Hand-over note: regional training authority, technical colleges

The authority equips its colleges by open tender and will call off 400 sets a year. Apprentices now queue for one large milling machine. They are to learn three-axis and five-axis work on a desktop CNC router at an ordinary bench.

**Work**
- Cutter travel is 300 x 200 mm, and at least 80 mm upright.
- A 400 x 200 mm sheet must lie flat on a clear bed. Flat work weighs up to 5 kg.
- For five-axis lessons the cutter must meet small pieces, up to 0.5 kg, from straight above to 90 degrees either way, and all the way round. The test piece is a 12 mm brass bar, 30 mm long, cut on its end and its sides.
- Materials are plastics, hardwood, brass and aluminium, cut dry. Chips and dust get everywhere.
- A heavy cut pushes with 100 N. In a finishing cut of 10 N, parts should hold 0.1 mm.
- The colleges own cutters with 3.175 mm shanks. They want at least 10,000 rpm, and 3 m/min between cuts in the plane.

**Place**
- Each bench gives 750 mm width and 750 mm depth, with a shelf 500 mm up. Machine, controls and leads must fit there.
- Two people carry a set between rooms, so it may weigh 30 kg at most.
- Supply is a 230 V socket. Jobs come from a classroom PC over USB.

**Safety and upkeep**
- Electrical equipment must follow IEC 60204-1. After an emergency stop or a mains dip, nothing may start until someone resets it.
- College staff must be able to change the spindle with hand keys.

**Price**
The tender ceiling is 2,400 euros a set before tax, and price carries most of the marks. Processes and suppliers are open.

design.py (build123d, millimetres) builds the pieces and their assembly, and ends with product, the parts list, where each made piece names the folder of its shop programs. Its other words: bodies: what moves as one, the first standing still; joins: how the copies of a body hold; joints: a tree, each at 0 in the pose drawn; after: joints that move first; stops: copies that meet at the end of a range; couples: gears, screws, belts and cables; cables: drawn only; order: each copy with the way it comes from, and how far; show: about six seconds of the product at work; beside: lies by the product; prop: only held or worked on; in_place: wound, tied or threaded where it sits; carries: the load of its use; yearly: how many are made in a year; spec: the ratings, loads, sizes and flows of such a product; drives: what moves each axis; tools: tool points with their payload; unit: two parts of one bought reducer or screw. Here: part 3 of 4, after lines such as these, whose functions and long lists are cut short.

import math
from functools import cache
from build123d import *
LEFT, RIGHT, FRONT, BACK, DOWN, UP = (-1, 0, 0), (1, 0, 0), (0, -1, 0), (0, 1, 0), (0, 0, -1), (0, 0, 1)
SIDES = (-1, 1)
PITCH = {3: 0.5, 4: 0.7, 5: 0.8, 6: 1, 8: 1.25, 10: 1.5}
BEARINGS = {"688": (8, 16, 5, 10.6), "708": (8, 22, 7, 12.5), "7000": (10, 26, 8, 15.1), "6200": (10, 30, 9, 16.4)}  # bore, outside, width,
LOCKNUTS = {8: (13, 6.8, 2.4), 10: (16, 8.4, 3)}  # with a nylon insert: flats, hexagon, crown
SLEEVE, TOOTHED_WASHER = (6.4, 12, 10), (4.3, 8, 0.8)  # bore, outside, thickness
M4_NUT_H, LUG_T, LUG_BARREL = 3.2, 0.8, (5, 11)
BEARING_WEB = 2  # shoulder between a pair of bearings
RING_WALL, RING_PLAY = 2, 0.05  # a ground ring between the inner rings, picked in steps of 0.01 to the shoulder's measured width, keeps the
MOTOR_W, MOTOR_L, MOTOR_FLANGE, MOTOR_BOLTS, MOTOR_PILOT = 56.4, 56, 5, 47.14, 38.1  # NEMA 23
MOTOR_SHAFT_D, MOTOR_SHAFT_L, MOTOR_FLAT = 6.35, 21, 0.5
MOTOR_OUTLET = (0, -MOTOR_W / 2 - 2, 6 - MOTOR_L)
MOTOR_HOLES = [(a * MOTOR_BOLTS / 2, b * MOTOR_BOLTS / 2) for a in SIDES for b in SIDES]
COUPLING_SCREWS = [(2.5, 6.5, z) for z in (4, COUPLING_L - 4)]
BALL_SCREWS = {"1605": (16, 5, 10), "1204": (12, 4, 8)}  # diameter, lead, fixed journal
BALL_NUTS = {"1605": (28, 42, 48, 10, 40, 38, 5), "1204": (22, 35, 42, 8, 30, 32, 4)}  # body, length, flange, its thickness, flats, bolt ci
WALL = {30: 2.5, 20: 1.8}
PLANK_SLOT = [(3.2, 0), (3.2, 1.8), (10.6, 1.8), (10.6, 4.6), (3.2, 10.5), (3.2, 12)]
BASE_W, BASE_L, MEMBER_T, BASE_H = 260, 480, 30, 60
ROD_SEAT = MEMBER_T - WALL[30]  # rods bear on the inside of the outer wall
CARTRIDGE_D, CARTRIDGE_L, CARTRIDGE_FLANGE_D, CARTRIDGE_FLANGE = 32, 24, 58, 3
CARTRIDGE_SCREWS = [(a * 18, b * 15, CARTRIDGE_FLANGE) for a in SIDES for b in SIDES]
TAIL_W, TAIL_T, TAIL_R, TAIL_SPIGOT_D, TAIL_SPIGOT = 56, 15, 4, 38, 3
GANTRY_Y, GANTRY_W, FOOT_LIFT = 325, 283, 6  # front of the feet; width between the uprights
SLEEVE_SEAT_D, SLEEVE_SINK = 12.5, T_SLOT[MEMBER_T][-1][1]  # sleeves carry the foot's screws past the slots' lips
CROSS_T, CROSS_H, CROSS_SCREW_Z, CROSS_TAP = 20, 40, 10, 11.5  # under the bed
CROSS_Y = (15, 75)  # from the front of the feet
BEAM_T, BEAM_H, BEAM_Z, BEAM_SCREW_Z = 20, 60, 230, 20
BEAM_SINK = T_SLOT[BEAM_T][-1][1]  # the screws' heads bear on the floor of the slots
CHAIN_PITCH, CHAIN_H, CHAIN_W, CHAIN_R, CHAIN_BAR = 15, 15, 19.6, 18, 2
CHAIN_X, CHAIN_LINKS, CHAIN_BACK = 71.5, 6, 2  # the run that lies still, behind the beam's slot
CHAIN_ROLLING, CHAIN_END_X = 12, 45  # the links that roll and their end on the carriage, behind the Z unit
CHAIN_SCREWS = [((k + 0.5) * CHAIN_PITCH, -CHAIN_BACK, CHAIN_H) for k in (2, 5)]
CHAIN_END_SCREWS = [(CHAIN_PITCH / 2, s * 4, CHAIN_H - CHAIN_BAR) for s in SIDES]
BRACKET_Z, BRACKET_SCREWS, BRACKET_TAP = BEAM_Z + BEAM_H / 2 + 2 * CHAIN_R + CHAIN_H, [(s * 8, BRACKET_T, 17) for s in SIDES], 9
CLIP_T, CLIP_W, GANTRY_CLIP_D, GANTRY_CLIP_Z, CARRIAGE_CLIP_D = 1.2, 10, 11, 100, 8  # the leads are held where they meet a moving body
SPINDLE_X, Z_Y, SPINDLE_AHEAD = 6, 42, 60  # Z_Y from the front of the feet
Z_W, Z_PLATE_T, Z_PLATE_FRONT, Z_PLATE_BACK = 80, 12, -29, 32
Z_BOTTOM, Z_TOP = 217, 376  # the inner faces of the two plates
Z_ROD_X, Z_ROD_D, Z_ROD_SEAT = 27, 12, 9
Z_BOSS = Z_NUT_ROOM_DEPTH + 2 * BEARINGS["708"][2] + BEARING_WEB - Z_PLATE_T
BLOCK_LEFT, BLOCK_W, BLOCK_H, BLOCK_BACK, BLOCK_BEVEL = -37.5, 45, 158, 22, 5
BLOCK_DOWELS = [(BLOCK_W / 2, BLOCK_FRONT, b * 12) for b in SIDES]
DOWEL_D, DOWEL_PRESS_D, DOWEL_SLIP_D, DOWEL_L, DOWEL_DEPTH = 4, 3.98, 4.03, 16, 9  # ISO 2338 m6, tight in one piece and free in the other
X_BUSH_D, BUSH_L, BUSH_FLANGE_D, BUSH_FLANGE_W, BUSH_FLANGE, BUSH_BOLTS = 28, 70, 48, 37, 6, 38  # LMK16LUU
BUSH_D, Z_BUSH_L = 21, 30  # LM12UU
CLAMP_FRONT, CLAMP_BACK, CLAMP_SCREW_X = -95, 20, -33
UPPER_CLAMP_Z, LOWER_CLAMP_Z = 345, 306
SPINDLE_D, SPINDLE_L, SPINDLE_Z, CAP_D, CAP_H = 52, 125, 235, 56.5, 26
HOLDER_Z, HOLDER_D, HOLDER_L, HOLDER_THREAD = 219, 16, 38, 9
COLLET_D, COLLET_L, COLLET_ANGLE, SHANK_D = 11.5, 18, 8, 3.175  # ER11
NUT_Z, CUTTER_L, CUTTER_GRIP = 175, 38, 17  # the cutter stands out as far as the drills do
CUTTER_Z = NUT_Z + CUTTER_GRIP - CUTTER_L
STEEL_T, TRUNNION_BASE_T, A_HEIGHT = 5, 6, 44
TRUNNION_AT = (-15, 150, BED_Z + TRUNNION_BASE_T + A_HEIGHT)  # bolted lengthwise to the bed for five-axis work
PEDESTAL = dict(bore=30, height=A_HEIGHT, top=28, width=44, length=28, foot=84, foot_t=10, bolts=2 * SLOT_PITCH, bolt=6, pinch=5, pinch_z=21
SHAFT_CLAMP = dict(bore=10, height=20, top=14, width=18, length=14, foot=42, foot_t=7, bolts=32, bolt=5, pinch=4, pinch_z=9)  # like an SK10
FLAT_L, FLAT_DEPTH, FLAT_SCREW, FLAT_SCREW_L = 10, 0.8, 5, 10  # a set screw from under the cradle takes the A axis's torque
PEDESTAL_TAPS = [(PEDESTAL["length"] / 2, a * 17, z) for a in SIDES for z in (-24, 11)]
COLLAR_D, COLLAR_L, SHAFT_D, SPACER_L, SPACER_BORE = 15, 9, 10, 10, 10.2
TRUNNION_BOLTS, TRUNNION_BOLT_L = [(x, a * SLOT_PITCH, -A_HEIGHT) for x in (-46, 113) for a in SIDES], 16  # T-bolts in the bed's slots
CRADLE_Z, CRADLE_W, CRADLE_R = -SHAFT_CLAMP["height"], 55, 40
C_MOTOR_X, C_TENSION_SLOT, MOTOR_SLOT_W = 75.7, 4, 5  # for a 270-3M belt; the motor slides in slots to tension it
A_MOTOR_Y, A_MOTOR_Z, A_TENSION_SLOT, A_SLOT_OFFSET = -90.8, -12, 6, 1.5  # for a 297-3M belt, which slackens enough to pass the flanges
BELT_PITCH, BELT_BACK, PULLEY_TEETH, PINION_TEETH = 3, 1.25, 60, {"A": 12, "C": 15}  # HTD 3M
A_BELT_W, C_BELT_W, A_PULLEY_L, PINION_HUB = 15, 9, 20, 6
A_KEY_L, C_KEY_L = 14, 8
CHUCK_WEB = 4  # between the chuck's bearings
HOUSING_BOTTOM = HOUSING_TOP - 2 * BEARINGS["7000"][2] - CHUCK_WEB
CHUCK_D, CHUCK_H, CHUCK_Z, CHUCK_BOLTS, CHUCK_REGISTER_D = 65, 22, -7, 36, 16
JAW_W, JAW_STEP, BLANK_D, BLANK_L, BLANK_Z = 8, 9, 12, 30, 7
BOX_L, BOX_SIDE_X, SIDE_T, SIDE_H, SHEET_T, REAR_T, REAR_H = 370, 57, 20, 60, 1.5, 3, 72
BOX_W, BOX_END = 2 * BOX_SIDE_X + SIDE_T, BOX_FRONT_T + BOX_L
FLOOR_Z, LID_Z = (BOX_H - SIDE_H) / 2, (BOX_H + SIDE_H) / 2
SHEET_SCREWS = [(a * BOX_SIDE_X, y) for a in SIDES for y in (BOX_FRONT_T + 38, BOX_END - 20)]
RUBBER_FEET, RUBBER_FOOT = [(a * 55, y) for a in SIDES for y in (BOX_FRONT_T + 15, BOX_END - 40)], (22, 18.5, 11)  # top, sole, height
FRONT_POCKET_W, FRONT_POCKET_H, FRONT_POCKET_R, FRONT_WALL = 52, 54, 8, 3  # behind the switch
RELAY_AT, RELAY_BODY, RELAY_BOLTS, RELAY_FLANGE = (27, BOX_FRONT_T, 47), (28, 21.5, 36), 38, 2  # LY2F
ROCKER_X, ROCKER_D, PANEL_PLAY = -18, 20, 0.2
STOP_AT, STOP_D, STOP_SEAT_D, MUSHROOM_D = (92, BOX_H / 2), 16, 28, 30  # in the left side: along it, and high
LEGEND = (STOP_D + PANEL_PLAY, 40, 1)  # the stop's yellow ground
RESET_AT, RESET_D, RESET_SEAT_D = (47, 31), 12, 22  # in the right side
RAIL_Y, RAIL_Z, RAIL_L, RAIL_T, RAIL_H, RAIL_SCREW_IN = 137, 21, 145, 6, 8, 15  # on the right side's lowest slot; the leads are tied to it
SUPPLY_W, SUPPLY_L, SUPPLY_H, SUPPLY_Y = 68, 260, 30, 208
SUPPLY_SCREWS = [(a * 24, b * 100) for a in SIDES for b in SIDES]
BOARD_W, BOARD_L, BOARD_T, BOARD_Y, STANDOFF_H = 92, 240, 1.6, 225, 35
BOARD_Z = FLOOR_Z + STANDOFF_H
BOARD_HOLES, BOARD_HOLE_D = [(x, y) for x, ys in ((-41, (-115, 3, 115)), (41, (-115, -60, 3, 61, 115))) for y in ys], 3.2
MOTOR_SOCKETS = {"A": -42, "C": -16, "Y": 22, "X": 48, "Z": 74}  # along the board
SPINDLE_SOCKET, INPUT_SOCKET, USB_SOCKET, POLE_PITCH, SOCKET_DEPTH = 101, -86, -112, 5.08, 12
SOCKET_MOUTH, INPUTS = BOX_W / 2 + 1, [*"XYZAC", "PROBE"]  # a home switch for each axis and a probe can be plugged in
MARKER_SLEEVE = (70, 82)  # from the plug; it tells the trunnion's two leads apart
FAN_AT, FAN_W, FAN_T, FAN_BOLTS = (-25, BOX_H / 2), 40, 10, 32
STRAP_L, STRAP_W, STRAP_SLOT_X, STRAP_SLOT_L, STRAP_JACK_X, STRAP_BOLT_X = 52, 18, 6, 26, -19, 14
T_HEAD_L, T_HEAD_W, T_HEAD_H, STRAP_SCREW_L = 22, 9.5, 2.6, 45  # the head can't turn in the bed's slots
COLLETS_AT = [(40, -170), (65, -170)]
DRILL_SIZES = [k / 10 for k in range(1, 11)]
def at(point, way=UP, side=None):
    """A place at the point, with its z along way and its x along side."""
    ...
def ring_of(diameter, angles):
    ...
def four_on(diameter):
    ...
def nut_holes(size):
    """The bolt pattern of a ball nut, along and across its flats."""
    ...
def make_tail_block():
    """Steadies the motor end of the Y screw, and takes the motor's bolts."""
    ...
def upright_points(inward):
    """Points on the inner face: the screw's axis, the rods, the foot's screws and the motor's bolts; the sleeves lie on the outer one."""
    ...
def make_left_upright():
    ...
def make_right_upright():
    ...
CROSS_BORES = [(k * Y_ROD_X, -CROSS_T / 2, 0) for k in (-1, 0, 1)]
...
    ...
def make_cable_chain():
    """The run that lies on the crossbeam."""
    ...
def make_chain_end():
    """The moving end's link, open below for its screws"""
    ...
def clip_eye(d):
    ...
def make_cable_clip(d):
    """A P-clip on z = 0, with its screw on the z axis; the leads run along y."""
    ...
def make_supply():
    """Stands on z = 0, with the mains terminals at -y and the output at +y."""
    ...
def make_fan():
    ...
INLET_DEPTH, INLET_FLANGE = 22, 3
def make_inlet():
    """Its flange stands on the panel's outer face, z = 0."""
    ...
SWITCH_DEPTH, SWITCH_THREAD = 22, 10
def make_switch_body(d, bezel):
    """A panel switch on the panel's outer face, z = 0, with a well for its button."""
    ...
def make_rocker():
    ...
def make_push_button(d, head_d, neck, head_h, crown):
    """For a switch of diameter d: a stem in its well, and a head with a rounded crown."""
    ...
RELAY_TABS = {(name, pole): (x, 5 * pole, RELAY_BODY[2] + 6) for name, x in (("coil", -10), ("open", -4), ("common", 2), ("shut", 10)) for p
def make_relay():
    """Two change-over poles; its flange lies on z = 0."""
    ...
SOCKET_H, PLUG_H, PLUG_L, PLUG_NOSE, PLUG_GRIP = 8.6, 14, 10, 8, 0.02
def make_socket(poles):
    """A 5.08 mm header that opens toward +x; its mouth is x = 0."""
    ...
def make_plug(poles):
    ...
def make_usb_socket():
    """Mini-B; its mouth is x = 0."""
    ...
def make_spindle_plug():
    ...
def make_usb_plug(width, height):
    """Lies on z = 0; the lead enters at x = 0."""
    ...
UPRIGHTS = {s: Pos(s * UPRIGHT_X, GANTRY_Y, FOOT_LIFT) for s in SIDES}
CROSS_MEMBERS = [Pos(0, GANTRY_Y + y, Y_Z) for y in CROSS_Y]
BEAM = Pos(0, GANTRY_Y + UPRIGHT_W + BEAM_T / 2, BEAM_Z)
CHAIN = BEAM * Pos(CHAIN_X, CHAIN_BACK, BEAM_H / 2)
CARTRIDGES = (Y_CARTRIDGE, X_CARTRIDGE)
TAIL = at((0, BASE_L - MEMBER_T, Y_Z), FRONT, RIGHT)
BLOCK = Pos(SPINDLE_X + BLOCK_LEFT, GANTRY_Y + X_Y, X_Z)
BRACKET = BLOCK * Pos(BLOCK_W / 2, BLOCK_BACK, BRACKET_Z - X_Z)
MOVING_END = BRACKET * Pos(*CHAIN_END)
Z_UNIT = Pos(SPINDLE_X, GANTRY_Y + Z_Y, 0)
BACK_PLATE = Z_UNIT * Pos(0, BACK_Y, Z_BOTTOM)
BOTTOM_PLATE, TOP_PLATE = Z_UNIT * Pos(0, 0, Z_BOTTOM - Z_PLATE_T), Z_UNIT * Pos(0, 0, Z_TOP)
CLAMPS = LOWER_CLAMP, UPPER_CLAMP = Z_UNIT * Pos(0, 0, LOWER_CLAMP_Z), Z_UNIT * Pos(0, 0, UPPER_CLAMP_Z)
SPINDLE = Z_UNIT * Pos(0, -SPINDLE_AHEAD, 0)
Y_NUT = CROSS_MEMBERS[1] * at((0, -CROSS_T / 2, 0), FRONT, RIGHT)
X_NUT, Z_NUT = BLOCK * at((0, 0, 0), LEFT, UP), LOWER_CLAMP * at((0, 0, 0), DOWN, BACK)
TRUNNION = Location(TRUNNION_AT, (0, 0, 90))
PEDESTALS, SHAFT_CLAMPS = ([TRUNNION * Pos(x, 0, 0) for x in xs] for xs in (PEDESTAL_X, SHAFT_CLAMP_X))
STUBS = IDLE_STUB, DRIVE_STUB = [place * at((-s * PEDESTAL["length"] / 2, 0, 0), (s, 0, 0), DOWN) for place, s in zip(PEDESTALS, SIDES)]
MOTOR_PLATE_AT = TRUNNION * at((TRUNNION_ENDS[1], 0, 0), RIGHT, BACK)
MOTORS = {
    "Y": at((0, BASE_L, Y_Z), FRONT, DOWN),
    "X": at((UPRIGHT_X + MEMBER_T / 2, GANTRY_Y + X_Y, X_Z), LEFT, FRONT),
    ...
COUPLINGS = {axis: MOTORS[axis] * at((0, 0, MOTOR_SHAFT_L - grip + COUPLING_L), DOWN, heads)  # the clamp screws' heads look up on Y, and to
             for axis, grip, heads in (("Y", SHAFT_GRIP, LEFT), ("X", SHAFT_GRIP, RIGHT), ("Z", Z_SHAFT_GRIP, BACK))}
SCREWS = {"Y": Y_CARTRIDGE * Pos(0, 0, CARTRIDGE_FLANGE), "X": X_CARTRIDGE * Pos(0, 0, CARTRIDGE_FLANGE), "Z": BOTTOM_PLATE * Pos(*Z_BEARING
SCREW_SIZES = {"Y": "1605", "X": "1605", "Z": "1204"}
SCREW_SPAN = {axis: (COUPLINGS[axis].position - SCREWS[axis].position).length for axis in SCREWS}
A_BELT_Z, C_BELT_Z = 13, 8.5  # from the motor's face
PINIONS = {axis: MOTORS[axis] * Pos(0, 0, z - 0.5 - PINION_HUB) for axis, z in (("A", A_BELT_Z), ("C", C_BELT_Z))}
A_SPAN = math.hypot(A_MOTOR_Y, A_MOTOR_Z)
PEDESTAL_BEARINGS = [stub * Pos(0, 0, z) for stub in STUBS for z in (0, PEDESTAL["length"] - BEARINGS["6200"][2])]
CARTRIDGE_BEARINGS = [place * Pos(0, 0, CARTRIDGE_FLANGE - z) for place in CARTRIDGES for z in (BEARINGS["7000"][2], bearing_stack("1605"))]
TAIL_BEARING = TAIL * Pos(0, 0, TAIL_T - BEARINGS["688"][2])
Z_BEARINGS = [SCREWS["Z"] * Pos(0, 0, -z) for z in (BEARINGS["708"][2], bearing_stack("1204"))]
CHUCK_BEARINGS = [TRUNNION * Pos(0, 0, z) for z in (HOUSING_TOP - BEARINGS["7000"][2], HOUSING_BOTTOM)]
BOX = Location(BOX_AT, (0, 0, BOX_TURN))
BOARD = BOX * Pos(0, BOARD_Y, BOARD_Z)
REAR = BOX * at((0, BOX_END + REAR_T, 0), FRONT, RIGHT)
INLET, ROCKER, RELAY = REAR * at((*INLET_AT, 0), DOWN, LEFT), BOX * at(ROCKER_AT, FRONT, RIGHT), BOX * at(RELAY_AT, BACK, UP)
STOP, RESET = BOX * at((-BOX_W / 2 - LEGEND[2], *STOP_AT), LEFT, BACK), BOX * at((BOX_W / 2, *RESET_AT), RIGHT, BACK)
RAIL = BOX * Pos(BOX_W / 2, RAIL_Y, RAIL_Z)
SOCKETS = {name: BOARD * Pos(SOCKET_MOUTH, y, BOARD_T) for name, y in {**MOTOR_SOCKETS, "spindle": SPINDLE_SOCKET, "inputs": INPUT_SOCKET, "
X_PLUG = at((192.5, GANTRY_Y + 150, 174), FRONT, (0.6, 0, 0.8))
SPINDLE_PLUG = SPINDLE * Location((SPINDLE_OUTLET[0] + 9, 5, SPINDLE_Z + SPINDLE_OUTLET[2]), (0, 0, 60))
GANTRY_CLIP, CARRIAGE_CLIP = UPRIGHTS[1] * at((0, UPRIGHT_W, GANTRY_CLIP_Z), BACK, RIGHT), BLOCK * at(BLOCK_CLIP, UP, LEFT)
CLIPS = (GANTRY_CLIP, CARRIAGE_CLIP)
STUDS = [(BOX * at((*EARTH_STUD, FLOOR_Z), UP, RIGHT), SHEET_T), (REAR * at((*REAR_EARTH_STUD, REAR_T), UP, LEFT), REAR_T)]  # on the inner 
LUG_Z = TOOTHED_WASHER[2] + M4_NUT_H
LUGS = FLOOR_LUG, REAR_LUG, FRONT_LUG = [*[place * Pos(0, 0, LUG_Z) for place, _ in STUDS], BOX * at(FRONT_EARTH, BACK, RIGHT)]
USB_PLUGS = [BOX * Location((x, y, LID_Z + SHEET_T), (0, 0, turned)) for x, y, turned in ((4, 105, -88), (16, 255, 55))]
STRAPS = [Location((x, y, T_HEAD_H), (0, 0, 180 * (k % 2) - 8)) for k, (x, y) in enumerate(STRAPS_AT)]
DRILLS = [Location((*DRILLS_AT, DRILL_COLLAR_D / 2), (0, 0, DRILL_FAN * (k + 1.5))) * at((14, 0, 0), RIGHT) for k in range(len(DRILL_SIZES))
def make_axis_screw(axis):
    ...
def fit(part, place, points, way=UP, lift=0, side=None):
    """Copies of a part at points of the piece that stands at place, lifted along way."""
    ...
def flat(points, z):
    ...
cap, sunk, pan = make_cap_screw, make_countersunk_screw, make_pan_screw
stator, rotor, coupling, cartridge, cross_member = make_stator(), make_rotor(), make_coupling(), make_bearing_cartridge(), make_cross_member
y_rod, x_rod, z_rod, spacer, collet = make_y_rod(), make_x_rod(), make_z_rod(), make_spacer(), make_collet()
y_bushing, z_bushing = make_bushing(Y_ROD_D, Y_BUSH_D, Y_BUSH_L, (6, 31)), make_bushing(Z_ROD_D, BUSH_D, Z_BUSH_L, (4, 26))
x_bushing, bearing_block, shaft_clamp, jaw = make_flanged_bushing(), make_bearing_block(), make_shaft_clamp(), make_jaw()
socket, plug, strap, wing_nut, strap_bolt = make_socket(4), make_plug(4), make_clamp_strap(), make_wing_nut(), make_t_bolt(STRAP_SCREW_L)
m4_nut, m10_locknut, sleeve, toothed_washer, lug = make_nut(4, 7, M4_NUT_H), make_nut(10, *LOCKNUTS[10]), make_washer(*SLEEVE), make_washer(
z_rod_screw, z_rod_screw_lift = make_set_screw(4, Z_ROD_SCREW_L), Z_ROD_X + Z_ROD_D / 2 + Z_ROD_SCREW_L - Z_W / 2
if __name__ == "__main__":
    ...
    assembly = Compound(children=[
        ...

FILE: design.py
        *[c for s in SIDES for c in fit(cap(6, 16), UPRIGHTS[s], upright_points(-s)["rods"], (s, 0, 0), MEMBER_T)],  # Rod screw
        *[place * cartridge for place in CARTRIDGES],  # Bearing cartridge
        *[c for place in CARTRIDGES for c in fit(sunk(4, 10), place, CARTRIDGE_SCREWS)],  # Cartridge screw
        *[c for place in CARTRIDGES for c in fit(make_slot_nut(30, 4), place, CARTRIDGE_SCREWS, UP, -CARTRIDGE_FLANGE, RIGHT)],  # Cartridge slot nut
        *[place * make_inner_ring("7000") for place in CARTRIDGE_BEARINGS],  # Screw bearing inner
        *[place * make_outer_ring("7000") for place in CARTRIDGE_BEARINGS],  # Screw bearing outer
        *[place * Pos(0, 0, -BEARING_WEB) * make_bearing_ring(10, BEARING_WEB) for place in CARTRIDGE_BEARINGS[::2]],  # Screw bearing spacer
        TAIL_BEARING * make_inner_ring("688"),  # Tail bearing inner-1
        TAIL_BEARING * make_outer_ring("688"),  # Tail bearing outer-1
        *[SCREWS[axis] * at((0, 0, -bearing_stack("1605")), DOWN) * m10_locknut for axis in "YX"],  # Screw locknut
        TAIL * make_tail_block(),  # Tail block-1
        SCREWS["Y"] * make_axis_screw("Y"),  # Y ball screw-1
        Y_NUT * make_ball_nut("1605"),  # Y ball nut-1
        *fit(cap(5, 25), Y_NUT, flat(nut_holes("1605"), BALL_NUTS["1605"][3])),  # Y nut screw
        *[place * coupling for place in COUPLINGS.values()],  # Coupling
        *[c for place in COUPLINGS.values() for c in fit(cap(3, 8), place, COUPLING_SCREWS, RIGHT)],  # Coupling screw
        *[place * stator for place in MOTORS.values()],  # Stepper case
        *[place * rotor for place in MOTORS.values()],  # Stepper shaft
        *fit(cap(4, 45), MOTORS["Y"], flat(MOTOR_HOLES, -MOTOR_FLANGE), DOWN),  # Y motor bolt
        # gantry and X drive
        *[place * cross_member for place in CROSS_MEMBERS],  # Cross member
        *[c for place in CROSS_MEMBERS for c in fit(y_bushing, place, CROSS_BORES[::2], BACK)],  # Y bushing
        *[c for place in CROSS_MEMBERS for c in fit(make_set_screw(4, 6), place, CROSS_SET_SCREWS)],  # Y bushing screw
        UPRIGHTS[-1] * make_left_upright(),  # Left upright-1
        UPRIGHTS[1] * make_right_upright(),  # Right upright-1
        *[c for s in SIDES for c in fit(cap(6, 40), UPRIGHTS[s], upright_points(-s)["sleeves"], (s, 0, 0), SLEEVE[2] - SLEEVE_SINK)],  # Foot screw
        *[c for s in SIDES for c in fit(sleeve, UPRIGHTS[s], upright_points(-s)["sleeves"], (s, 0, 0), -SLEEVE_SINK)],  # Foot sleeve
        *fit(x_rod, UPRIGHTS[-1], upright_points(1)["rods"], RIGHT, -ROD_SEAT),  # X rod
        SCREWS["X"] * make_axis_screw("X"),  # X ball screw-1
        *fit(cap(4, 40), MOTORS["X"], flat(MOTOR_HOLES, -MOTOR_FLANGE), DOWN),  # X motor bolt
        *fit(m4_nut, MOTORS["X"], flat(MOTOR_HOLES, MEMBER_T)),  # X motor nut
        BEAM * make_crossbeam(),  # Crossbeam-1
        *fit(cap(5, 20), BEAM, BEAM_HOLES, BACK, -BEAM_SINK),  # Beam screw
        *fit(make_slot_nut(30, 5), BEAM, BEAM_HOLES, BACK, -BEAM_T, UP),  # Beam slot nut
        CHAIN * make_cable_chain(),  # Cable chain-1
        *fit(cap(4, 20), CHAIN, CHAIN_SCREWS),  # Chain screw
        *fit(make_slot_nut(20, 4), CHAIN, CHAIN_SCREWS, UP, -CHAIN_H, RIGHT),  # Chain slot nut
        X_PLUG * socket,  # Lead socket-1
        X_PLUG * plug,  # Lead plug-1
        GANTRY_CLIP * make_cable_clip(GANTRY_CLIP_D),  # Gantry clip-1
        GANTRY_CLIP * at((0, 0, 0), UP, BACK) * make_slot_nut(30, 4),  # Clip slot nut-1
        CARRIAGE_CLIP * make_cable_clip(CARRIAGE_CLIP_D),  # Carriage clip-1
        *[place * Pos(0, 0, 2 * CLIP_T) * pan(4, 8) for place in CLIPS],  # Clip screw
        # carriage and Z drive
        BLOCK * make_carriage_block(),  # Carriage block-1
        X_NUT * make_ball_nut("1605"),  # X ball nut-1
        *fit(cap(5, 20), BLOCK, BLOCK_NUT_TAPS, LEFT, BALL_NUTS["1605"][3]),  # X nut screw
        *fit(x_bushing, BLOCK, BLOCK_BUSHES, LEFT, 0, UP),  # X bushing
        *fit(cap(4, 10), BLOCK, BLOCK_BUSH_TAPS, LEFT, BUSH_FLANGE - BUSH_SINK),  # X bushing screw
        *fit(make_dowel(), BLOCK, BLOCK_DOWELS, FRONT, -DOWEL_L / 2),  # Dowel
        BRACKET * make_chain_bracket(),  # Chain bracket-1
        *fit(cap(4, 10), BRACKET, BRACKET_SCREWS, BACK),  # Bracket screw
        MOVING_END * make_chain_end(),  # Chain end-1
        *fit(sunk(3, 6), MOVING_END, CHAIN_END_SCREWS, DOWN),  # Chain end screw
        BACK_PLATE * make_back_plate(),  # Back plate-1
        *[c for way, points in BACK_END_DOWELS.items() for c in fit(make_dowel(), BACK_PLATE, points, way, -DOWEL_L / 2)],  # Plate dowel
        *fit(sunk(5, 20), BACK_PLATE, BACK_SCREWS, FRONT),  # Back plate screw
        BOTTOM_PLATE * make_bottom_plate(),  # Bottom plate-1
        *fit(cap(5, 25), BOTTOM_PLATE, z_plate_screws(0), DOWN),  # Bottom plate screw
        TOP_PLATE * make_top_plate(),  # Top plate-1
        *fit(cap(5, 25), TOP_PLATE, z_plate_screws(Z_PLATE_T)),  # Top plate screw
        *fit(z_rod, Z_UNIT, z_rods(Z_BOTTOM - Z_ROD_SEAT)),  # Z rod
        *[c for place, screws in ((BOTTOM_PLATE, BOTTOM_ROD_SCREWS), (TOP_PLATE, TOP_ROD_SCREWS)) for way, points in screws.items() for c in fit(z_rod_screw, place, points, way, z_rod_screw_lift)],  # Z rod screw
        *[place * make_inner_ring("708") for place in Z_BEARINGS],  # Z bearing inner
        *[place * make_outer_ring("708") for place in Z_BEARINGS],  # Z bearing outer
        Z_BEARINGS[0] * Pos(0, 0, -BEARING_WEB) * make_bearing_ring(8, BEARING_WEB),  # Z bearing spacer-1
        SCREWS["Z"] * make_axis_screw("Z"),  # Z ball screw-1
        BOTTOM_PLATE * at((0, 0, -Z_BOSS), DOWN) * make_nut(8, *LOCKNUTS[8]),  # Z locknut-1
        *fit(cap(4, 12), MOTORS["Z"], flat(MOTOR_HOLES, -MOTOR_FLANGE), DOWN),  # Z motor screw
        # Z slide and spindle
        LOWER_CLAMP * make_lower_clamp(),  # Lower clamp-1
        UPPER_CLAMP * make_upper_clamp(),  # Upper clamp-1
        *[c for k in (2, 1) for c in fit(z_bushing, UPPER_CLAMP, z_rods(Z_PLATE_T - k * Z_BUSH_L))],  # Z bushing
        *[c for place in CLAMPS for c in fit(make_set_screw(4, 8), place, CLAMP_SET_SCREWS, BACK, BUSH_D / 2 + 8 - CLAMP_BACK)],  # Z bushing screw
        Z_NUT * make_ball_nut("1204"),  # Z ball nut-1
        *fit(make_button_screw(16), Z_NUT, flat(nut_holes("1204"), BALL_NUTS["1204"][3])),  # Z nut screw
        *[place * at(CLAMP_SCREW, FRONT) * cap(5, 45) for place in CLAMPS],  # Spindle clamp screw
        SPINDLE * Pos(0, 0, SPINDLE_Z) * make_spindle_case(),  # Spindle case-1
        SPINDLE * Pos(0, 0, SPINDLE_Z) * make_spindle_shaft(),  # Spindle shaft-1
        SPINDLE * Pos(0, 0, HOLDER_Z - HOLDER_L) * make_collet_holder(),  # Collet holder-1
        SPINDLE * at((0, 0, NUT_Z + COLLET_L), DOWN) * collet,  # Collet-1
        SPINDLE * Pos(0, 0, NUT_Z) * make_collet_nut(),  # Collet nut-1
        SPINDLE * Pos(0, 0, CUTTER_Z) * make_cutter(),  # Cutter-1
        SPINDLE_PLUG * make_spindle_plug(),  # Spindle plug-1
        # trunnion: A axis
        TRUNNION * make_trunnion_base(),  # Trunnion base-1
        *fit(make_t_bolt(TRUNNION_BOLT_L), TRUNNION, TRUNNION_BOLTS, DOWN, TRUNNION_BASE_T + PLANK_SLOT[1][1], RIGHT),  # Trunnion bolt
        *fit(make_nut(6, 10, 5.2), TRUNNION, TRUNNION_BOLTS),  # Trunnion nut
        *[place * bearing_block for place in PEDESTALS],  # Bearing block
        *[c for place in PEDESTALS for c in fit(cap(6, 16), place, support_bolts(PEDESTAL))],  # Block bolt
        *[c for place in PEDESTALS for c in fit(cap(5, 30), place, [support_pinch(PEDESTAL)], FRONT, -PEDESTAL["pinch"])],  # Block pinch screw
        *[place * make_inner_ring("6200") for place in PEDESTAL_BEARINGS],  # Tilt bearing inner
        *[place * make_outer_ring("6200") for place in PEDESTAL_BEARINGS],  # Tilt bearing outer
        *[stub * Pos(0, 0, z) * spacer for stub, z in ((IDLE_STUB, BEARINGS["6200"][2]), (DRIVE_STUB, BEARINGS["6200"][2]), (DRIVE_STUB, IDLE_NUT_Z))],  # Spacer
        IDLE_STUB * make_idle_shaft(),  # Idle shaft-1
        DRIVE_STUB * make_drive_shaft(),  # Drive shaft-1
        *[stub * Pos(0, 0, z) * m10_locknut for stub, z in zip(STUBS, (IDLE_NUT_Z, DRIVE_NUT_Z))],  # Shaft nut
        DRIVE_STUB * at((SHAFT_D / 2 - FLAT_DEPTH + FLAT_SCREW_L, 0, FLAT_Z), RIGHT) * make_set_screw(FLAT_SCREW, FLAT_SCREW_L),  # Drive shaft screw-1
        DRIVE_STUB * make_key(A_KEY_Z, A_KEY_L),  # A key-1
        DRIVE_STUB * Pos(0, 0, A_PULLEY_Z) * make_a_pulley(),  # A pulley-1
        MOTOR_PLATE_AT * make_motor_plate(),  # Motor plate-1
        *fit(cap(4, 12), PEDESTALS[1], PEDESTAL_TAPS, RIGHT, STEEL_T),  # Motor plate screw
        *fit(cap(4, 16), MOTORS["A"], flat(MOTOR_HOLES, -MOTOR_FLANGE), DOWN),  # A motor screw
        *fit(m4_nut, MOTORS["A"], flat(MOTOR_HOLES, STEEL_T)),  # A motor nut
        PINIONS["A"] * make_pinion(PINION_TEETH["A"], A_BELT_W),  # A pinion-1
        MOTOR_PLATE_AT * at((0, 0, A_BELT_Z), UP, (A_MOTOR_Y, A_MOTOR_Z, 0)) * make_belt(A_SPAN, A_BELT_W, PINION_TEETH["A"]),  # A belt-1
        *[place * at((MOTOR_SHAFT_D / 2 - MOTOR_FLAT + PINION_SCREW_L, 0, PINION_HUB / 2), RIGHT) * make_set_screw(3, PINION_SCREW_L) for place in PINIONS.values()],  # Pinion screw
        # trunnion: cradle and C axis
        TRUNNION * make_cradle(),  # Cradle-1
        *[place * shaft_clamp for place in SHAFT_CLAMPS],  # Shaft clamp
        *[c for place in SHAFT_CLAMPS for c in fit(cap(5, 12), place, support_bolts(SHAFT_CLAMP))],  # Shaft clamp bolt
        *[c for place in SHAFT_CLAMPS for c in fit(cap(4, 12), place, [support_pinch(SHAFT_CLAMP)], FRONT, -SHAFT_CLAMP["pinch"])],  # Shaft pinch screw
        TRUNNION * make_chuck_housing(),  # Chuck housing-1
        *fit(sunk(4, 12), TRUNNION, CRADLE_HOUSING_SCREWS, DOWN),  # Housing screw
        *[place * make_inner_ring("7000") for place in CHUCK_BEARINGS],  # Chuck bearing inner
        *[place * make_outer_ring("7000") for place in CHUCK_BEARINGS],  # Chuck bearing outer

        CHUCK_BEARINGS[0] * Pos(0, 0, -CHUCK_WEB) * make_bearing_ring(SHAFT_D, CHUCK_WEB),  # Chuck bearing spacer-1
        TRUNNION * make_chuck_spindle(),  # Chuck spindle-1
        TRUNNION * Pos(0, 0, CHUCK_Z) * make_chuck(),  # Chuck body-1
        *[TRUNNION * Location((0, 0, CHUCK_Z + CHUCK_H), (0, 0, 45 + 90 * k)) * jaw for k in range(4)],  # Chuck jaw
        *fit(sunk(4, 10), TRUNNION, BACKPLATE_SCREWS, DOWN),  # Chuck screw
        TRUNNION * Pos(0, 0, BLANK_Z) * make_blank(),  # Blank-1
        TRUNNION * make_key(C_KEY_Z, C_KEY_L),  # C key-1
        TRUNNION * at((0, 0, HOUSING_BOTTOM), DOWN, RIGHT) * make_c_pulley(),  # C pulley-1
        TRUNNION * at((0, 0, C_NUT_Z), DOWN) * make_nut(10, 16, 5),  # Chuck nut-1
        *fit(cap(4, 16), MOTORS["C"], flat(MOTOR_HOLES, -MOTOR_FLANGE), DOWN),  # C motor screw
        *fit(m4_nut, MOTORS["C"], flat(MOTOR_HOLES, STEEL_T)),  # C motor nut
        PINIONS["C"] * make_pinion(PINION_TEETH["C"], C_BELT_W),  # C pinion-1
        TRUNNION * at((0, 0, CRADLE_Z - C_BELT_Z), DOWN, RIGHT) * make_belt(C_MOTOR_X, C_BELT_W, PINION_TEETH["C"]),  # C belt-1
        # control box
        BOX * Pos(0, 0, FLOOR_Z - SHEET_T) * make_box_floor(),  # Box floor-1
        BOX * Pos(0, 0, LID_Z) * make_lid(),  # Lid-1
        BOX * Pos(-BOX_SIDE_X, 0, 0) * make_left_side(),  # Left side-1
        BOX * Pos(BOX_SIDE_X, 0, 0) * make_right_side(),  # Right side-1
        BOX * make_front_plate(),  # Front plate-1
        REAR * make_rear_panel(),  # Rear panel-1
        *fit(cap(5, 25), BOX, FRONT_SCREWS, FRONT),  # Front plate screw
        *fit(cap(5, 12), BOX, FRONT_SCREWS, BACK, BOX_END + REAR_T),  # Rear panel screw
        *[c for z, way in ((FLOOR_Z, DOWN), (LID_Z, UP)) for c in fit(pan(4, 6), BOX, flat(SHEET_SCREWS, z), way, SHEET_T)],  # Sheet screw
        *[c for z, way in ((FLOOR_Z, DOWN), (LID_Z, UP)) for c in fit(make_slot_nut(20, 4), BOX, flat(SHEET_SCREWS, z), way, 0, BACK)],  # Sheet slot nut
        *fit(make_rubber_foot(), BOX, flat(RUBBER_FEET, FLOOR_Z - SHEET_T)),  # Rubber foot
        RAIL * make_side_rail(),  # Side rail-1
        *fit(sunk(3, 10), RAIL, RAIL_SCREWS, RIGHT),  # Rail screw
        *fit(make_slot_nut(20, 3), RAIL, RAIL_SCREWS, RIGHT, -RAIL_T, BACK),  # Rail slot nut
        BOX * Pos(0, SUPPLY_Y, FLOOR_Z) * make_supply(),  # Power supply-1
        *fit(pan(3, 6), BOX, flat(FLOOR_SUPPLY_HOLES + FLOOR_BOARD_HOLES, FLOOR_Z - SHEET_T), DOWN),  # Floor screw
        *fit(make_standoff(), BOX, flat(FLOOR_BOARD_HOLES, FLOOR_Z)),  # Standoff
        BOARD * make_control_board(),  # Control board-1
        *fit(pan(3, 6), BOARD, flat(BOARD_HOLES, BOARD_T)),  # Board screw
        *[SOCKETS[axis] * socket for axis in MOTOR_SOCKETS],  # Motor socket
        *[SOCKETS[axis] * plug for axis in MOTOR_SOCKETS],  # Motor plug
        SOCKETS["spindle"] * make_socket(2),  # Spindle socket-1
        SOCKETS["spindle"] * make_plug(2),  # Spindle power plug-1
        SOCKETS["inputs"] * make_socket(len(INPUTS) + 1),  # Input socket-1
        SOCKETS["USB"] * make_usb_socket(),  # USB socket-1
        *[place * at((0, 0, -thickness), DOWN) * pan(4, 12) for place, thickness in STUDS],  # Earth stud
        *[place * toothed_washer for place, _ in STUDS],  # Earth washer
        *[place * Pos(0, 0, z) * m4_nut for place, _ in STUDS for z in (TOOTHED_WASHER[2], LUG_Z + LUG_T)],  # Earth nut
        *[place * lug for place in LUGS],  # Earth lug
        FRONT_LUG * Pos(0, 0, LUG_T) * pan(4, 6),  # Earth screw-1
        REAR * Pos(*FAN_AT, REAR_T) * make_fan(),  # Fan-1
        *fit(pan(3, 16), REAR, flat(FAN_HOLES, 0), DOWN),  # Fan screw
        *fit(make_nut(3, 5.5, 2.4), REAR, flat(FAN_HOLES, REAR_T + FAN_T)),  # Fan nut
        INLET * make_inlet(),  # Mains inlet-1
        *fit(pan(3, 6), REAR, flat(INLET_HOLES, -INLET_FLANGE), DOWN),  # Inlet screw
        STOP * make_switch_body(STOP_D, 22),  # Stop switch-1
        STOP * make_push_button(STOP_D, MUSHROOM_D, 7, 8, 6),  # Stop button-1
        STOP * at((0, 0, 0), DOWN) * make_washer(*LEGEND),  # Stop legend-1
        STOP * at((0, 0, -LEGEND[2] - WALL[SIDE_T]), DOWN) * make_nut(STOP_D, 19, 3),  # Stop switch nut-1
        RESET * make_switch_body(RESET_D, 15),  # Reset switch-1
        RESET * make_push_button(RESET_D, RESET_D, 3.5, 3, 1),  # Reset button-1
        RESET * at((0, 0, -WALL[SIDE_T]), DOWN) * make_nut(RESET_D, 14, 2.5),  # Reset switch nut-1
        RELAY * make_relay(),  # Mains relay-1
        *fit(pan(3, 8), RELAY, RELAY_SCREWS),  # Relay screw
        ROCKER * make_switch_body(ROCKER_D, 23),  # Mains switch-1
        ROCKER * make_rocker(),  # Rocker-1
        ROCKER * at((0, 0, -FRONT_WALL), DOWN) * make_nut(ROCKER_D, 24, 3),  # Mains switch nut-1
        USB_PLUGS[0] * make_usb_plug(12, 4.5),  # USB A plug-1
        USB_PLUGS[1] * make_usb_plug(7, 4),  # USB B plug-1
        # tool set
        *[place * strap for place in STRAPS],  # Clamp strap
        *[place * at((STRAP_BOLT_X, 0, 0), DOWN) * strap_bolt for place in STRAPS],  # Strap bolt
        *[place * Pos(STRAP_BOLT_X, 0, STEEL_T) * wing_nut for place in STRAPS],  # Wing nut
        *[place * Pos(STRAP_JACK_X, 0, STRAP_SCREW_L - T_HEAD_H) * pan(6, STRAP_SCREW_L) for place in STRAPS],  # Jack screw
        *[Pos(x, y, 0) * collet for x, y in COLLETS_AT],  # Spare collet
        DRILLS[0] * make_drill(DRILL_SIZES[0]),  # Drill 0.1-1
        DRILLS[1] * make_drill(DRILL_SIZES[1]),  # Drill 0.2-1
        DRILLS[2] * make_drill(DRILL_SIZES[2]),  # Drill 0.3-1
        DRILLS[3] * make_drill(DRILL_SIZES[3]),  # Drill 0.4-1
        DRILLS[4] * make_drill(DRILL_SIZES[4]),  # Drill 0.5-1
        DRILLS[5] * make_drill(DRILL_SIZES[5]),  # Drill 0.6-1
        DRILLS[6] * make_drill(DRILL_SIZES[6]),  # Drill 0.7-1
        DRILLS[7] * make_drill(DRILL_SIZES[7]),  # Drill 0.8-1
        DRILLS[8] * make_drill(DRILL_SIZES[8]),  # Drill 0.9-1
        DRILLS[9] * make_drill(DRILL_SIZES[9]),  # Drill 1.0-1
    ])


# ================================================================ the product
def each(name, last, first=1):
    return [f"{name}-{k}" for k in range(first, last + 1)]


def point(place, *local):
    return [round(v, 3) for v in (place * Pos(*(local or (0, 0, 0)))).position]


def toward(place, way):
    return [round(b - a, 6) for a, b in zip(place.position, (place * Pos(*way)).position)]


def made(name, material, finish):
    return {name: {"folder": name.lower().replace(" ", "_"), "material": material, "finish": finish}}


def thread(male, d, pitch, start, end):
    return {"male": male, "d": d, "pitch": pitch, "from": list(start), "to": list(end)}


def unit(name, finish, material, grams, *threads):
    return {"bought": name, "finish": finish, "material": material, "grams": grams, **({"threads": list(threads)} if threads else {})}


def slot_nut(series, size):
    return unit(f"T-slot nut M{size} for {series} mm profile", "zinc steel", "steel", {20: 1.8, 30: 4}[series], thread(False, size, PITCH[size], (0, 0, -0.5), (0, 0, -SLOT_NUTS[series][-1][1])))


def ball_screw(axis, grams, nut_grams):
    size = SCREW_SIZES[axis]
    name, stack = f"ball screw SFU{size} C7 x {SCREW_SPAN[axis]:.0f}, ends machined, with nut", bearing_stack(size)
    return {f"{axis} ball screw": unit(name, "polished steel", "bearing steel", grams, thread(True, BALL_SCREWS[size][2], 1, (0, 0, 2 - stack), (0, 0, -fixed_journal(size)))),
            f"{axis} ball nut": unit(name, "steel", "bearing steel", nut_grams)}


def pinion(teeth, belt):
    return unit(f"timing pulley HTD 3M, {teeth} teeth, {belt} mm belt, bore 6.35", "aluminium", "aluminium", 8,
                thread(False, 3, PITCH[3], (PINION_HUB_D / 2, 0, PINION_HUB / 2), (MOTOR_SHAFT_D / 2, 0, PINION_HUB / 2)))


def put(names, way=None, travel=60):
    return {"put": [names] if isinstance(names, str) else names, **({"from": list(way), "travel": travel} if way else {})}


def group(name, *steps):
    return {"group": name, "steps": list(steps)}


def t_bolt(length, grams):
    return unit(f"T-slot bolt M6 x {length}, head {T_HEAD_L} x {T_HEAD_W}", "zinc steel", "steel", grams, thread(True, 6, PITCH[6], (0, 0, 0), (0, 0, -length)))


def bearing_ring(bore, width, grams):
    return unit(f"ground spacer ring {bore} x {bore + 2 * RING_WALL} x {width}, graded in steps of 0.01", "steel", "bearing steel", grams)


def rings(name, k):
    return [f"{name} bearing inner-{k}", f"{name} bearing outer-{k}"]


def earth_stud(k, outside, inside):
    return [put(f"Earth stud-{k}", outside, 20), *[put(name, inside, 20) for name in (f"Earth washer-{k}", f"Earth nut-{2 * k - 1}", f"Earth lug-{k}", f"Earth nut-{2 * k}")]]


def sheet_nuts(k):
    return [put([f"Sheet slot nut-{k + n}" for n in (0, 4)], B_FRONT), put([f"Sheet slot nut-{k + n}" for n in (1, 5)], B_BACK)]


def stepper(axis):
    k = list(MOTORS).index(axis) + 1
    return [f"Stepper case-{k}", f"Stepper shaft-{k}"]


def cable(d, finish, *runs, shift=(0, 0, 0)):
    """Each run is a body, a place and points in that place; shift sets one wire of a bundle off the middle."""
    stations = [(body, (place * Pos(*p)).position) for body, place, points in runs for p in points]
    ways = [((stations[min(k + 1, len(stations) - 1)][1] - p).normalized() if k + 1 < len(stations) else Vector()) + ((p - stations[k - 1][1]).normalized() if k else Vector())
            for k, (_, p) in enumerate(stations)]
    return {"d": d, "finish": finish, "through": [[body, [round(v, 2) for v in p + Vector(shift)], [round(v, 3) for v in way.normalized()]] for (body, p), way in zip(stations, ways)]}


def four_wires(*runs):
    """The two phases of a stepper, as loose wires."""
    shifts = ((0.9, 0.9, 0.9), (0.9, -0.9, -0.9), (-0.9, 0.9, -0.9), (-0.9, -0.9, 0.9))
    return [cable(1.6, f"{colour} plastic", *runs, shift=shift) for colour, shift in zip(("red", "blue", "green", "yellow"), shifts)]


def from_plug(name):
    """Out of its plug, and back along the box under the plugs; the foremost lead lies lowest."""
    sockets = {**MOTOR_SOCKETS, "spindle": SPINDLE_SOCKET}
    x, y, z, lane = SOCKET_MOUTH + PLUG_L, BOARD_Y + sockets[name], BOARD_Z + BOARD_T + 4.5, 3 + 7 * list(sockets).index(name)
    return ("base", BOX, [(x, y, z), (x + 6, y + 3, z - 2), (x + 9, y + 16, z - 12), *[(x + 2, along, lane) for along in (*[y + run for run in (60, *MARKER_SLEEVE)], BOX_END + 27, BOX_END + 35)]])


def into_motor(axis, body):
    x, y, z = MOTOR_OUTLET
    return (body, MOTORS[axis], [(x, y - 8, z), MOTOR_OUTLET])


def floor_loop(k):
    """The slack for the gantry's travel lies in loops behind the machine, and rises to the clip behind the right upright."""
    loops = [(-175, 545), (-165, 605), (-130, 625), (-100, 600), (-85, 565), (-55, 552), (-30, 575), (-18, 612), (15, 625), (42, 600), (52, 562), (80, 550), (102, 580), (120, 612), (152, 600), (160, 555)]
    return [("base", HERE, [(x, y, 3 + 5 * k) for x, y in loops]), through_clip("gantry", GANTRY_CLIP, GANTRY_CLIP_D, *ring_of(5.4, [120 * k])[0], -1)]


def through_clip(body, place, d, across, up, way):
    x, _, z = clip_eye(d)
    return (body, place, [(x + across, way * s * CLIP_W, z + up) for s in SIDES])


def round_loop(lane=0):
    """From the mouth of the chain's still run, round the bend, to its end on the carriage."""
    z, bend = CHAIN_H / 2, (CHAIN_X + CHAIN_END_X + math.pi * CHAIN_R - CHAIN_ROLLING * CHAIN_PITCH) / 2
    lower = [(0, lane, z), (bend - CHAIN_X + 8, lane, z), (bend - CHAIN_X, lane, z), (bend - CHAIN_X - 0.7 * CHAIN_R, lane, z + 0.3 * CHAIN_R)]
    upper = [(bend - CHAIN_END_X - 0.7 * CHAIN_R, lane, z - 0.3 * CHAIN_R), (bend - CHAIN_END_X, lane, z), (bend - CHAIN_END_X + 8, lane, z), (0, lane, z)]
    return [("gantry", CHAIN, lower), ("carriage", MOVING_END, upper)]


def through_chain(lane):
    """Up beside the right upright, through the whole chain, and back over the bracket."""
    end, z = CHAIN_LINKS * CHAIN_PITCH, CHAIN_H / 2
    return [("gantry", CHAIN, [(end + 14, lane + 12, -95), (end + 28, lane, -30), (end + 22, lane, 0), (end + 4, lane, z), (end / 2, lane, z)]), *round_loop(lane),
            ("carriage", MOVING_END, [(CHAIN_PITCH, lane, z), (CHAIN_PITCH + 14, lane + 6, z + 12), (CHAIN_PITCH, lane + 14, z + 32), (-40, lane + 18, z + 66)])]


def coil(x, y, z, r, turns):
    return [(x - r * math.cos(k * math.pi / 2), y + 1.5 * k, z - 1.15 * r * math.sin(k * math.pi / 2)) for k in range(4 * turns)]


def over_bed(k):
    """The trunnion's leads come over the bed's rear edge."""
    return ("base", HERE, [(-170, 515 + 6 * k, 42), (-60, 505 + 6 * k, 66), (15 + 6 * k, 500 + 4 * k, 70), (32 + 7 * k, 470, 80), (48 + 7 * k, 420, 79), (105 + 6 * k, 370 + 4 * k, 79), (116 + 6 * k, 310, 80)])


def in_box(colour, *points, d=2.2):
    return cable(d, f"{colour} plastic", ("base", BOX, points))


def earth_wire(lug, *points):
    return cable(2.2, f"{EARTH} plastic", ("base", lug, [(x, 0, 1.5) for x in LUG_BARREL]), ("base", BOX, points))


def to_front(z):
    """A mains wire's way between the supply and the standoffs."""
    return [(36, SUPPLY_Y + y, z) for y in (SUPPLY_L / 2 + 6, SUPPLY_L / 2 - 10, 0, 10 - SUPPLY_L / 2, -SUPPLY_L / 2 - 2)]


def relay_tab(name, pole):
    x, y, z = RELAY_TABS[name, pole]
    return (RELAY_AT[0] + y, RELAY_AT[1] + z, RELAY_AT[2] + x)


def supply_terminal(k, end):
    """Live, neutral and earth at the front end; minus and plus outermost at the rear."""
    return (9.5 * k, SUPPLY_Y + end * (SUPPLY_L / 2 - 7), FLOOR_Z + 17)


def stop_terminal(along, up):
    return (SWITCH_DEPTH - BOX_W / 2 - LEGEND[2], STOP_AT[0] + along, STOP_AT[1] + up)


def reset_terminal(up):
    return (BOX_W / 2 - SWITCH_DEPTH, RESET_AT[0], RESET_AT[1] + up)


HERE = Location()
PROFILE, PLATE, SHEET = "aluminium 6063-T6", "aluminium 6061-T6", "aluminium 5052-H32"
STEEL, SHAFTING, TURNED = "mild steel S235", "hardened shaft steel", "steel C45"
GREY, EARTH = "#9a9c9c paint", "green and yellow"
BLACK_SCREWS = {
    "Bed screw": "M5x10", "Rod screw": "M6x16", "Y nut screw": "M5x25", "Y motor bolt": "M4x45", "Foot screw": "M6x40", "X motor bolt": "M4x40", "Beam screw": "M5x20",
    "Chain screw": "M4x20", "X nut screw": "M5x20", "Bottom plate screw": "M5x25", "Top plate screw": "M5x25", "Z motor screw": "M4x12", "Bracket screw": "M4x10",
    "Block pinch screw": "M5x30", "Shaft pinch screw": "M4x12", "Motor plate screw": "M4x12", "A motor screw": "M4x16", "C motor screw": "M4x16",
    "Front plate screw": "M5x25", "Rear panel screw": "M5x12", "Coupling screw": "M3x8"}
BRIGHT_PARTS = {
    "X bushing screw": "ISO4762 M4x10", "Spindle clamp screw": "ISO4762 M5x45", "Block bolt": "ISO4762 M6x16", "Shaft clamp bolt": "ISO4762 M5x12",
    "Cartridge screw": "ISO10642 M4x10", "Back plate screw": "ISO10642 M5x20", "Housing screw": "ISO10642 M4x12", "Chuck screw": "ISO10642 M4x10",
    "Chain end screw": "ISO10642 M3x6", "Rail screw": "ISO10642 M3x10", "Z nut screw": "ISO7380 M4x16", "Z rod screw": "ISO4026 M4x6", "Plate dowel": "ISO2338 4x16",
    "Y bushing screw": "ISO4026 M4x6", "Z bushing screw": "ISO4026 M4x8", "Pinion screw": "ISO4026 M3x5", "Drive shaft screw": "ISO4026 M5x10", "Dowel": "ISO2338 4x16",
    "Screw locknut": "ISO10511 M10x1", "Z locknut": "ISO10511 M8x1", "Shaft nut": "ISO10511 M10",
    "Chuck nut": "ISO4035 M10", "Trunnion nut": "ISO4032 M6", "X motor nut": "ISO4032 M4", "C motor nut": "ISO4032 M4", "Earth nut": "ISO4032 M4", "Fan nut": "ISO4032 M3",
    "Sheet screw": "ISO7045 M4x6", "Floor screw": "ISO7045 M3x6", "Board screw": "ISO7045 M3x6", "Earth stud": "ISO7045 M4x12", "Earth screw": "ISO7045 M4x6", "Fan screw": "ISO7045 M3x16", "Inlet screw": "ISO7045 M3x6",
    "Relay screw": "ISO7045 M3x8", "Clip screw": "ISO7045 M4x8", "Wing nut": "DIN315 M6", "Jack screw": "ISO7045 M6x45"}
STEPPER = "stepper motor NEMA 23, 57 x 56, 1.8 deg, 2 A, 1.2 N m"
SPINDLE_MOTOR = "DC spindle motor 52 mm, 48 V 400 W, 12000 rpm"
THRUST_BEARING = "angular-contact ball bearing 708A, 8 x 22 x 7"
PAIRED_BEARING = "angular-contact ball bearing 7000A 2RS DB, 10 x 26 x 8"
COLLET = "spring collet ER11, 3.175"
CHUCK = "four-jaw self-centring lever chuck, 65 mm, plain back"
STOP_SWITCH, MAINS_SWITCH = "latching emergency stop switch 16 mm, two NC contacts, 250 V 5 A", "round rocker switch 20 mm, 250 V 6 A"
RESET_SWITCH = "push button switch 12 mm, one NO contact, 250 V 1 A"
BOARD_SOCKETS = [*each("Motor socket", 5), "Spindle socket-1", "Input socket-1", "USB socket-1"]
TOOL_SET = [*each("Clamp strap", 4), *each("Strap bolt", 4), *each("Wing nut", 4), *each("Jack screw", 4), *each("Spare collet", 2), *[f"Drill {d}-1" for d in DRILL_SIZES]]

# Ranges, from where the machine stands to where its parts meet.
Y_RANGE = [MEMBER_T + CARTRIDGE_FLANGE - (GANTRY_Y + CROSS_Y[0] - CROSS_T / 2), point(TAIL, 0, 0, TAIL_T)[1] - point(Y_NUT)[1] - (BALL_NUTS["1605"][1] - BALL_NUTS["1605"][3])]
X_RANGE = [-GANTRY_W / 2 + CARTRIDGE_FLANGE - (SPINDLE_X + BLOCK_LEFT - BALL_NUTS["1605"][3] - 5), GANTRY_W / 2 - (SPINDLE_X + BLOCK_LEFT + BUSH_L - BUSH_FLANGE)]
Z_RANGE = [Z_BOTTOM - (UPPER_CLAMP_Z + Z_PLATE_T - 2 * Z_BUSH_L), Z_TOP - UPPER_CLAMP_Z - Z_PLATE_T]  # the cutter's tip goes 1 under the bed's top
BESIDE_TRUNNION, OVER_TRUNNION = -81, 18  # X at which the spindle passes the trunnion on its way down; Z at which the cutter clears it
TORQUES, A_TORQUES = (0.6, 0.85), (0.9, 1.2)  # N m at cutting feeds and at rest: on 2 A peak, and on A's 2.8 A peak, the motor's rated 2 A rms
SCREW_EFFICIENCY, BELT_EFFICIENCY = 0.9, 0.95
CUTTING_FORCE = 100  # N, a heavy cut with a 3.175 mm cutter
TO_CHUCK = {"X": TRUNNION_AT[0] - SPINDLE_X, "Y": TRUNNION_AT[1] - point(SPINDLE)[1]}
ON_BLANK_END, ON_BLANK_SIDE = (TRUNNION_AT[2] + z + 0.3 - CUTTER_Z for z in (BLANK_Z + BLANK_L, BLANK_D / 2))
T_LEFT, T_RIGHT, T_FRONT = (toward(TRUNNION, way) for way in (LEFT, RIGHT, FRONT))
B_LEFT, B_RIGHT, B_FRONT, B_BACK = (toward(BOX, way) for way in (LEFT, RIGHT, FRONT, BACK))


def drive(axis, torques, gain, speed):
    rated, peak = (round(torque * gain, 1 if axis in PINION_TEETH else None) for torque in torques)
    return {"joint": axis, "by": stepper(axis), "rated": rated, "peak": peak, "speed": speed}


def screw_drive(axis, speed):
    return drive(axis, TORQUES, 2000 * math.pi * SCREW_EFFICIENCY / BALL_SCREWS[SCREW_SIZES[axis]][1], speed)


def belt_drive(axis, torques):
    return drive(axis, torques, BELT_EFFICIENCY * PULLEY_TEETH / PINION_TEETH[axis], 360)


def hinge(name, on, moves, place, **more):
    return {"name": name, "type": "hinge", "on": on, "moves": moves, "at": point(place), "axis": toward(place, UP), **more}


product = {
    "name": "Desktop five-axis CNC router 3020",
    "yearly": 400,
    "pieces": {
        **{k: v for name in ("Front member", "Rear member", "Left plank", "Right plank", "Cross member", "Left upright", "Right upright", "Crossbeam", "Left side", "Right side", "Side rail")
           for k, v in made(name, PROFILE, "aluminium").items()},
        **{k: v for name in ("Tail block", "Carriage block", "Back plate", "Bottom plate", "Top plate", "Lower clamp", "Upper clamp", "Bearing block", "Shaft clamp", "Chuck housing")
           for k, v in made(name, PLATE, "aluminium").items()},
        **{k: v for name in ("Y rod", "X rod", "Z rod") for k, v in made(name, SHAFTING, "polished steel").items()},
        **{k: v for name in ("Trunnion base", "Cradle", "Motor plate", "Clamp strap") for k, v in made(name, STEEL, "zinc steel").items()},
        **{k: v for name in ("Idle shaft", "Drive shaft", "Chuck spindle", "Spacer") for k, v in made(name, TURNED, "blackened steel").items()},
        **{k: v for name in ("Lid", "Box floor", "Rear panel") for k, v in made(name, SHEET, GREY).items()},
        **made("Bearing cartridge", PLATE, "black anodised aluminium"),
        **made("Front plate", PLATE, GREY),
        **made("Chain bracket", SHEET, "aluminium"),
        **made("Control board", "FR4", "green"),
        "Blank": {**unit("brass bar 12 x 30", "brass", "brass", 29), "prop": True},
        **{name: {"bought": f"ISO4762 {size}", "finish": "blackened steel"} for name, size in BLACK_SCREWS.items()},
        "A motor nut": {"bought": "ISO4032 M4", "finish": "blackened steel"},
        **{name: {"bought": standard, "finish": "zinc steel"} for name, standard in BRIGHT_PARTS.items()},
        **{f"{name} bearing {ring}": {"bought": f"BEARING {size}"} for name, size in (("Tail", 688), ("Tilt", 6200)) for ring in ("inner", "outer")},
        **{f"{name} bearing {ring}": unit(PAIRED_BEARING, "steel", "bearing steel", grams) for name in ("Screw", "Chuck") for ring, grams in (("inner", 6), ("outer", 13))},
        "Z bearing inner": unit(THRUST_BEARING, "steel", "bearing steel", 3.5), "Z bearing outer": unit(THRUST_BEARING, "steel", "bearing steel", 8.5),
        "Screw bearing spacer": bearing_ring(10, BEARING_WEB, 1.2), "Z bearing spacer": bearing_ring(8, BEARING_WEB, 1), "Chuck bearing spacer": bearing_ring(SHAFT_D, CHUCK_WEB, 2.4),
        "Strap bolt": t_bolt(STRAP_SCREW_L, 12), "Trunnion bolt": t_bolt(TRUNNION_BOLT_L, 7),
        "Rubber foot": {"bought": "FOOT 22x11", "finish": "black rubber"},
        "Foot sleeve": unit("spacer sleeve 6.4 x 12 x 10", "zinc steel", "steel", 6.4), "Earth washer": unit("toothed washer DIN 6798 A 4.3", "zinc steel", "spring steel", 0.2),
        "Earth lug": unit("ring terminal M4", "zinc steel", "copper", 0.6),
        "Gantry clip": unit("cable clamp, P-clip 11 mm", "black plastic", "PA6", 0.9), "Carriage clip": unit("cable clamp, P-clip 8 mm", "black plastic", "PA6", 0.7),
        "Bed slot nut": slot_nut(30, 5), "Beam slot nut": slot_nut(30, 5), "Cartridge slot nut": slot_nut(30, 4), "Clip slot nut": slot_nut(30, 4),
        "Chain slot nut": slot_nut(20, 4), "Sheet slot nut": slot_nut(20, 4), "Rail slot nut": slot_nut(20, 3),
        **ball_screw("Y", 580, 180), **ball_screw("X", 390, 180), **ball_screw("Z", 110, 95),
        "Y bushing": unit("linear ball bushing LM16UU", "steel", "bearing steel", 70),
        "X bushing": unit("flanged linear ball bushing LMK16LUU", "steel", "bearing steel", 190),
        "Z bushing": unit("linear ball bushing LM12UU", "steel", "bearing steel", 40),
        "Coupling": unit("clamping jaw coupling D20 L30, 6.35 x 8", "aluminium", "aluminium", 20,
                         *[thread(False, 3, PITCH[3], (-0.4, y, z), (-7, y, z)) for _, y, z in COUPLING_SCREWS]),
        "Stepper case": unit(STEPPER, "#1e2023 paint", "steel", 670), "Stepper shaft": unit(STEPPER, "steel", "steel", 19),
        "Spindle case": unit(SPINDLE_MOTOR, "chrome", "steel", 940), "Spindle shaft": unit(SPINDLE_MOTOR, "steel", "steel", 60),
        "Collet holder": unit("collet holder ER11, bore 8", "steel", "steel", 40, thread(True, 14, 0.75, (0, 0, 0), (0, 0, HOLDER_THREAD + 2))),
        "Collet nut": unit("collet nut ER11-A, M14 x 0.75", "blackened steel", "steel", 12, thread(False, 14, 0.75, (0, 0, COLLET_NUT_H), (0, 0, 4))),
        "Collet": unit(COLLET, "steel", "spring steel", 6), "Spare collet": unit(COLLET, "steel", "spring steel", 6),
        "Cutter": unit("carbide engraving cutter, shank 3.175 x 38", "steel", "carbide", 2.2),
        **{f"Drill {d}": unit(f"carbide micro drill {d} mm, shank 3.175, with collar", "steel", "carbide", 3) for d in DRILL_SIZES},
        "Chuck body": unit(CHUCK, "steel", "steel", 430, *[thread(False, 4, PITCH[4], (u, v, 0), (u, v, 8)) for u, v in four_on(CHUCK_BOLTS)]),
        "Chuck jaw": unit(CHUCK, "steel", "steel", 20),
        "A key": unit("parallel key DIN 6885 A 3 x 3 x 14", "steel", "steel", 1), "C key": unit("parallel key DIN 6885 A 3 x 3 x 8", "steel", "steel", 0.5),
        "A pulley": unit("timing pulley HTD 3M, 60 teeth, 15 mm belt, bore 10 keyed", "aluminium", "aluminium", 120),
        "C pulley": unit("timing pulley HTD 3M, 60 teeth, 9 mm belt, dished, bore 10 keyed", "aluminium", "aluminium", 58),
        "A pinion": pinion(PINION_TEETH["A"], A_BELT_W), "C pinion": pinion(PINION_TEETH["C"], C_BELT_W),
        "A belt": unit("timing belt HTD 297-3M-15", "black rubber", "rubber", 11), "C belt": unit("timing belt HTD 270-3M-9", "black rubber", "rubber", 6),
        "Cable chain": unit(f"cable chain 10 x 15, R{CHAIN_R}, {CHAIN_LINKS + CHAIN_ROLLING} links", "black plastic", "PA6", 48),
        "Chain end": unit("end link for a 10 x 15 drag chain", "black plastic", "PA6", 2),
        "Power supply": unit("switching power supply 230 V to 48 V 16.7 A 800 W, with fan", "aluminium", "aluminium", 950, *[thread(False, 3, PITCH[3], (u, v, 0), (u, v, 6)) for u, v in SUPPLY_SCREWS]),
        "Standoff": unit("hexagon spacer M3 x 35, tapped both ends", "brass", "brass", 5,
                         thread(False, 3, PITCH[3], (0, 0, 0), (0, 0, 8)), thread(False, 3, PITCH[3], (0, 0, STANDOFF_H), (0, 0, STANDOFF_H - 8))),
        "Fan": unit("fan 40 x 40 x 10, 12 V 1.5 W", "black plastic", "PBT", 14),
        "Mains inlet": unit("mains inlet IEC C14 with fuse T5A, 250 V", "black plastic", "PA6", 15),
        "Stop switch": unit(STOP_SWITCH, "black plastic", "PA6", 10, thread(True, STOP_D, 1, (0, 0, 0), (0, 0, -SWITCH_THREAD))),
        "Stop button": unit(STOP_SWITCH, "red plastic", "PA6", 5), "Stop legend": unit("legend ring 16 x 40", "yellow plastic", "PVC", 1.5),
        "Reset switch": unit(RESET_SWITCH, "black plastic", "PA6", 4, thread(True, RESET_D, 0.75, (0, 0, 0), (0, 0, -SWITCH_THREAD))),
        "Reset button": unit(RESET_SWITCH, "red plastic", "PA6", 1),
        "Reset switch nut": unit("panel nut M12 x 0.75", "zinc steel", "brass", 1, thread(False, RESET_D, 0.75, (0, 0, 0), (0, 0, 2.5))),
        "Mains relay": unit("power relay LY2F, two poles 250 V 10 A, coil 230 V", "#c9b58a plastic", "PC", 40),
        "Stop switch nut": unit("panel nut M16 x 1", "zinc steel", "brass", 2, thread(False, STOP_D, 1, (0, 0, 0), (0, 0, 3))),
        "Mains switch": unit(MAINS_SWITCH, "black plastic", "PA6", 6, thread(True, ROCKER_D, 1, (0, 0, 0), (0, 0, -SWITCH_THREAD))),
        "Rocker": unit(MAINS_SWITCH, "#c0281e plastic", "PC", 1),
        "Mains switch nut": unit("panel nut M20 x 1", "black plastic", "PA6", 1, thread(False, ROCKER_D, 1, (0, 0, 0), (0, 0, 3))),
        "Motor socket": unit("board header MSTBA 2.5/4, 5.08 mm, 12 A", "#5c9a4c plastic", "PA6", 2),
        "Spindle socket": unit("board header MSTBA 2.5 HC/2, 5.08 mm, 16 A", "#5c9a4c plastic", "PA6", 1),
        "Input socket": unit("board header MSTBA 2.5/7, 5.08 mm, 12 A", "#5c9a4c plastic", "PA6", 3),
        "USB socket": unit("USB mini-B board socket", "steel", "steel", 1),
        "Motor plug": unit("terminal plug MSTB 2.5/4, 5.08 mm, 12 A", "#5c9a4c plastic", "PA6", 7),
        "Spindle power plug": unit("terminal plug MSTB 2.5 HC/2, 5.08 mm, 16 A", "#5c9a4c plastic", "PA6", 4),
        "Lead socket": unit("in-line terminal plug pair, 4 poles, 5.08 mm, 12 A", "#5c9a4c plastic", "PA6", 5),
        "Lead plug": unit("in-line terminal plug pair, 4 poles, 5.08 mm, 12 A", "#5c9a4c plastic", "PA6", 7),
        "Spindle plug": unit("in-line plug pair, 2 poles, 4.2 mm, high-current contacts 13 A", "white plastic", "PA6", 2),
        "USB A plug": unit("USB A plug of the lead", "#303236 plastic", "PVC", 8), "USB B plug": unit("USB mini-B plug of the lead", "#303236 plastic", "PVC", 6),
    },
    "bodies": {
        "base": [],
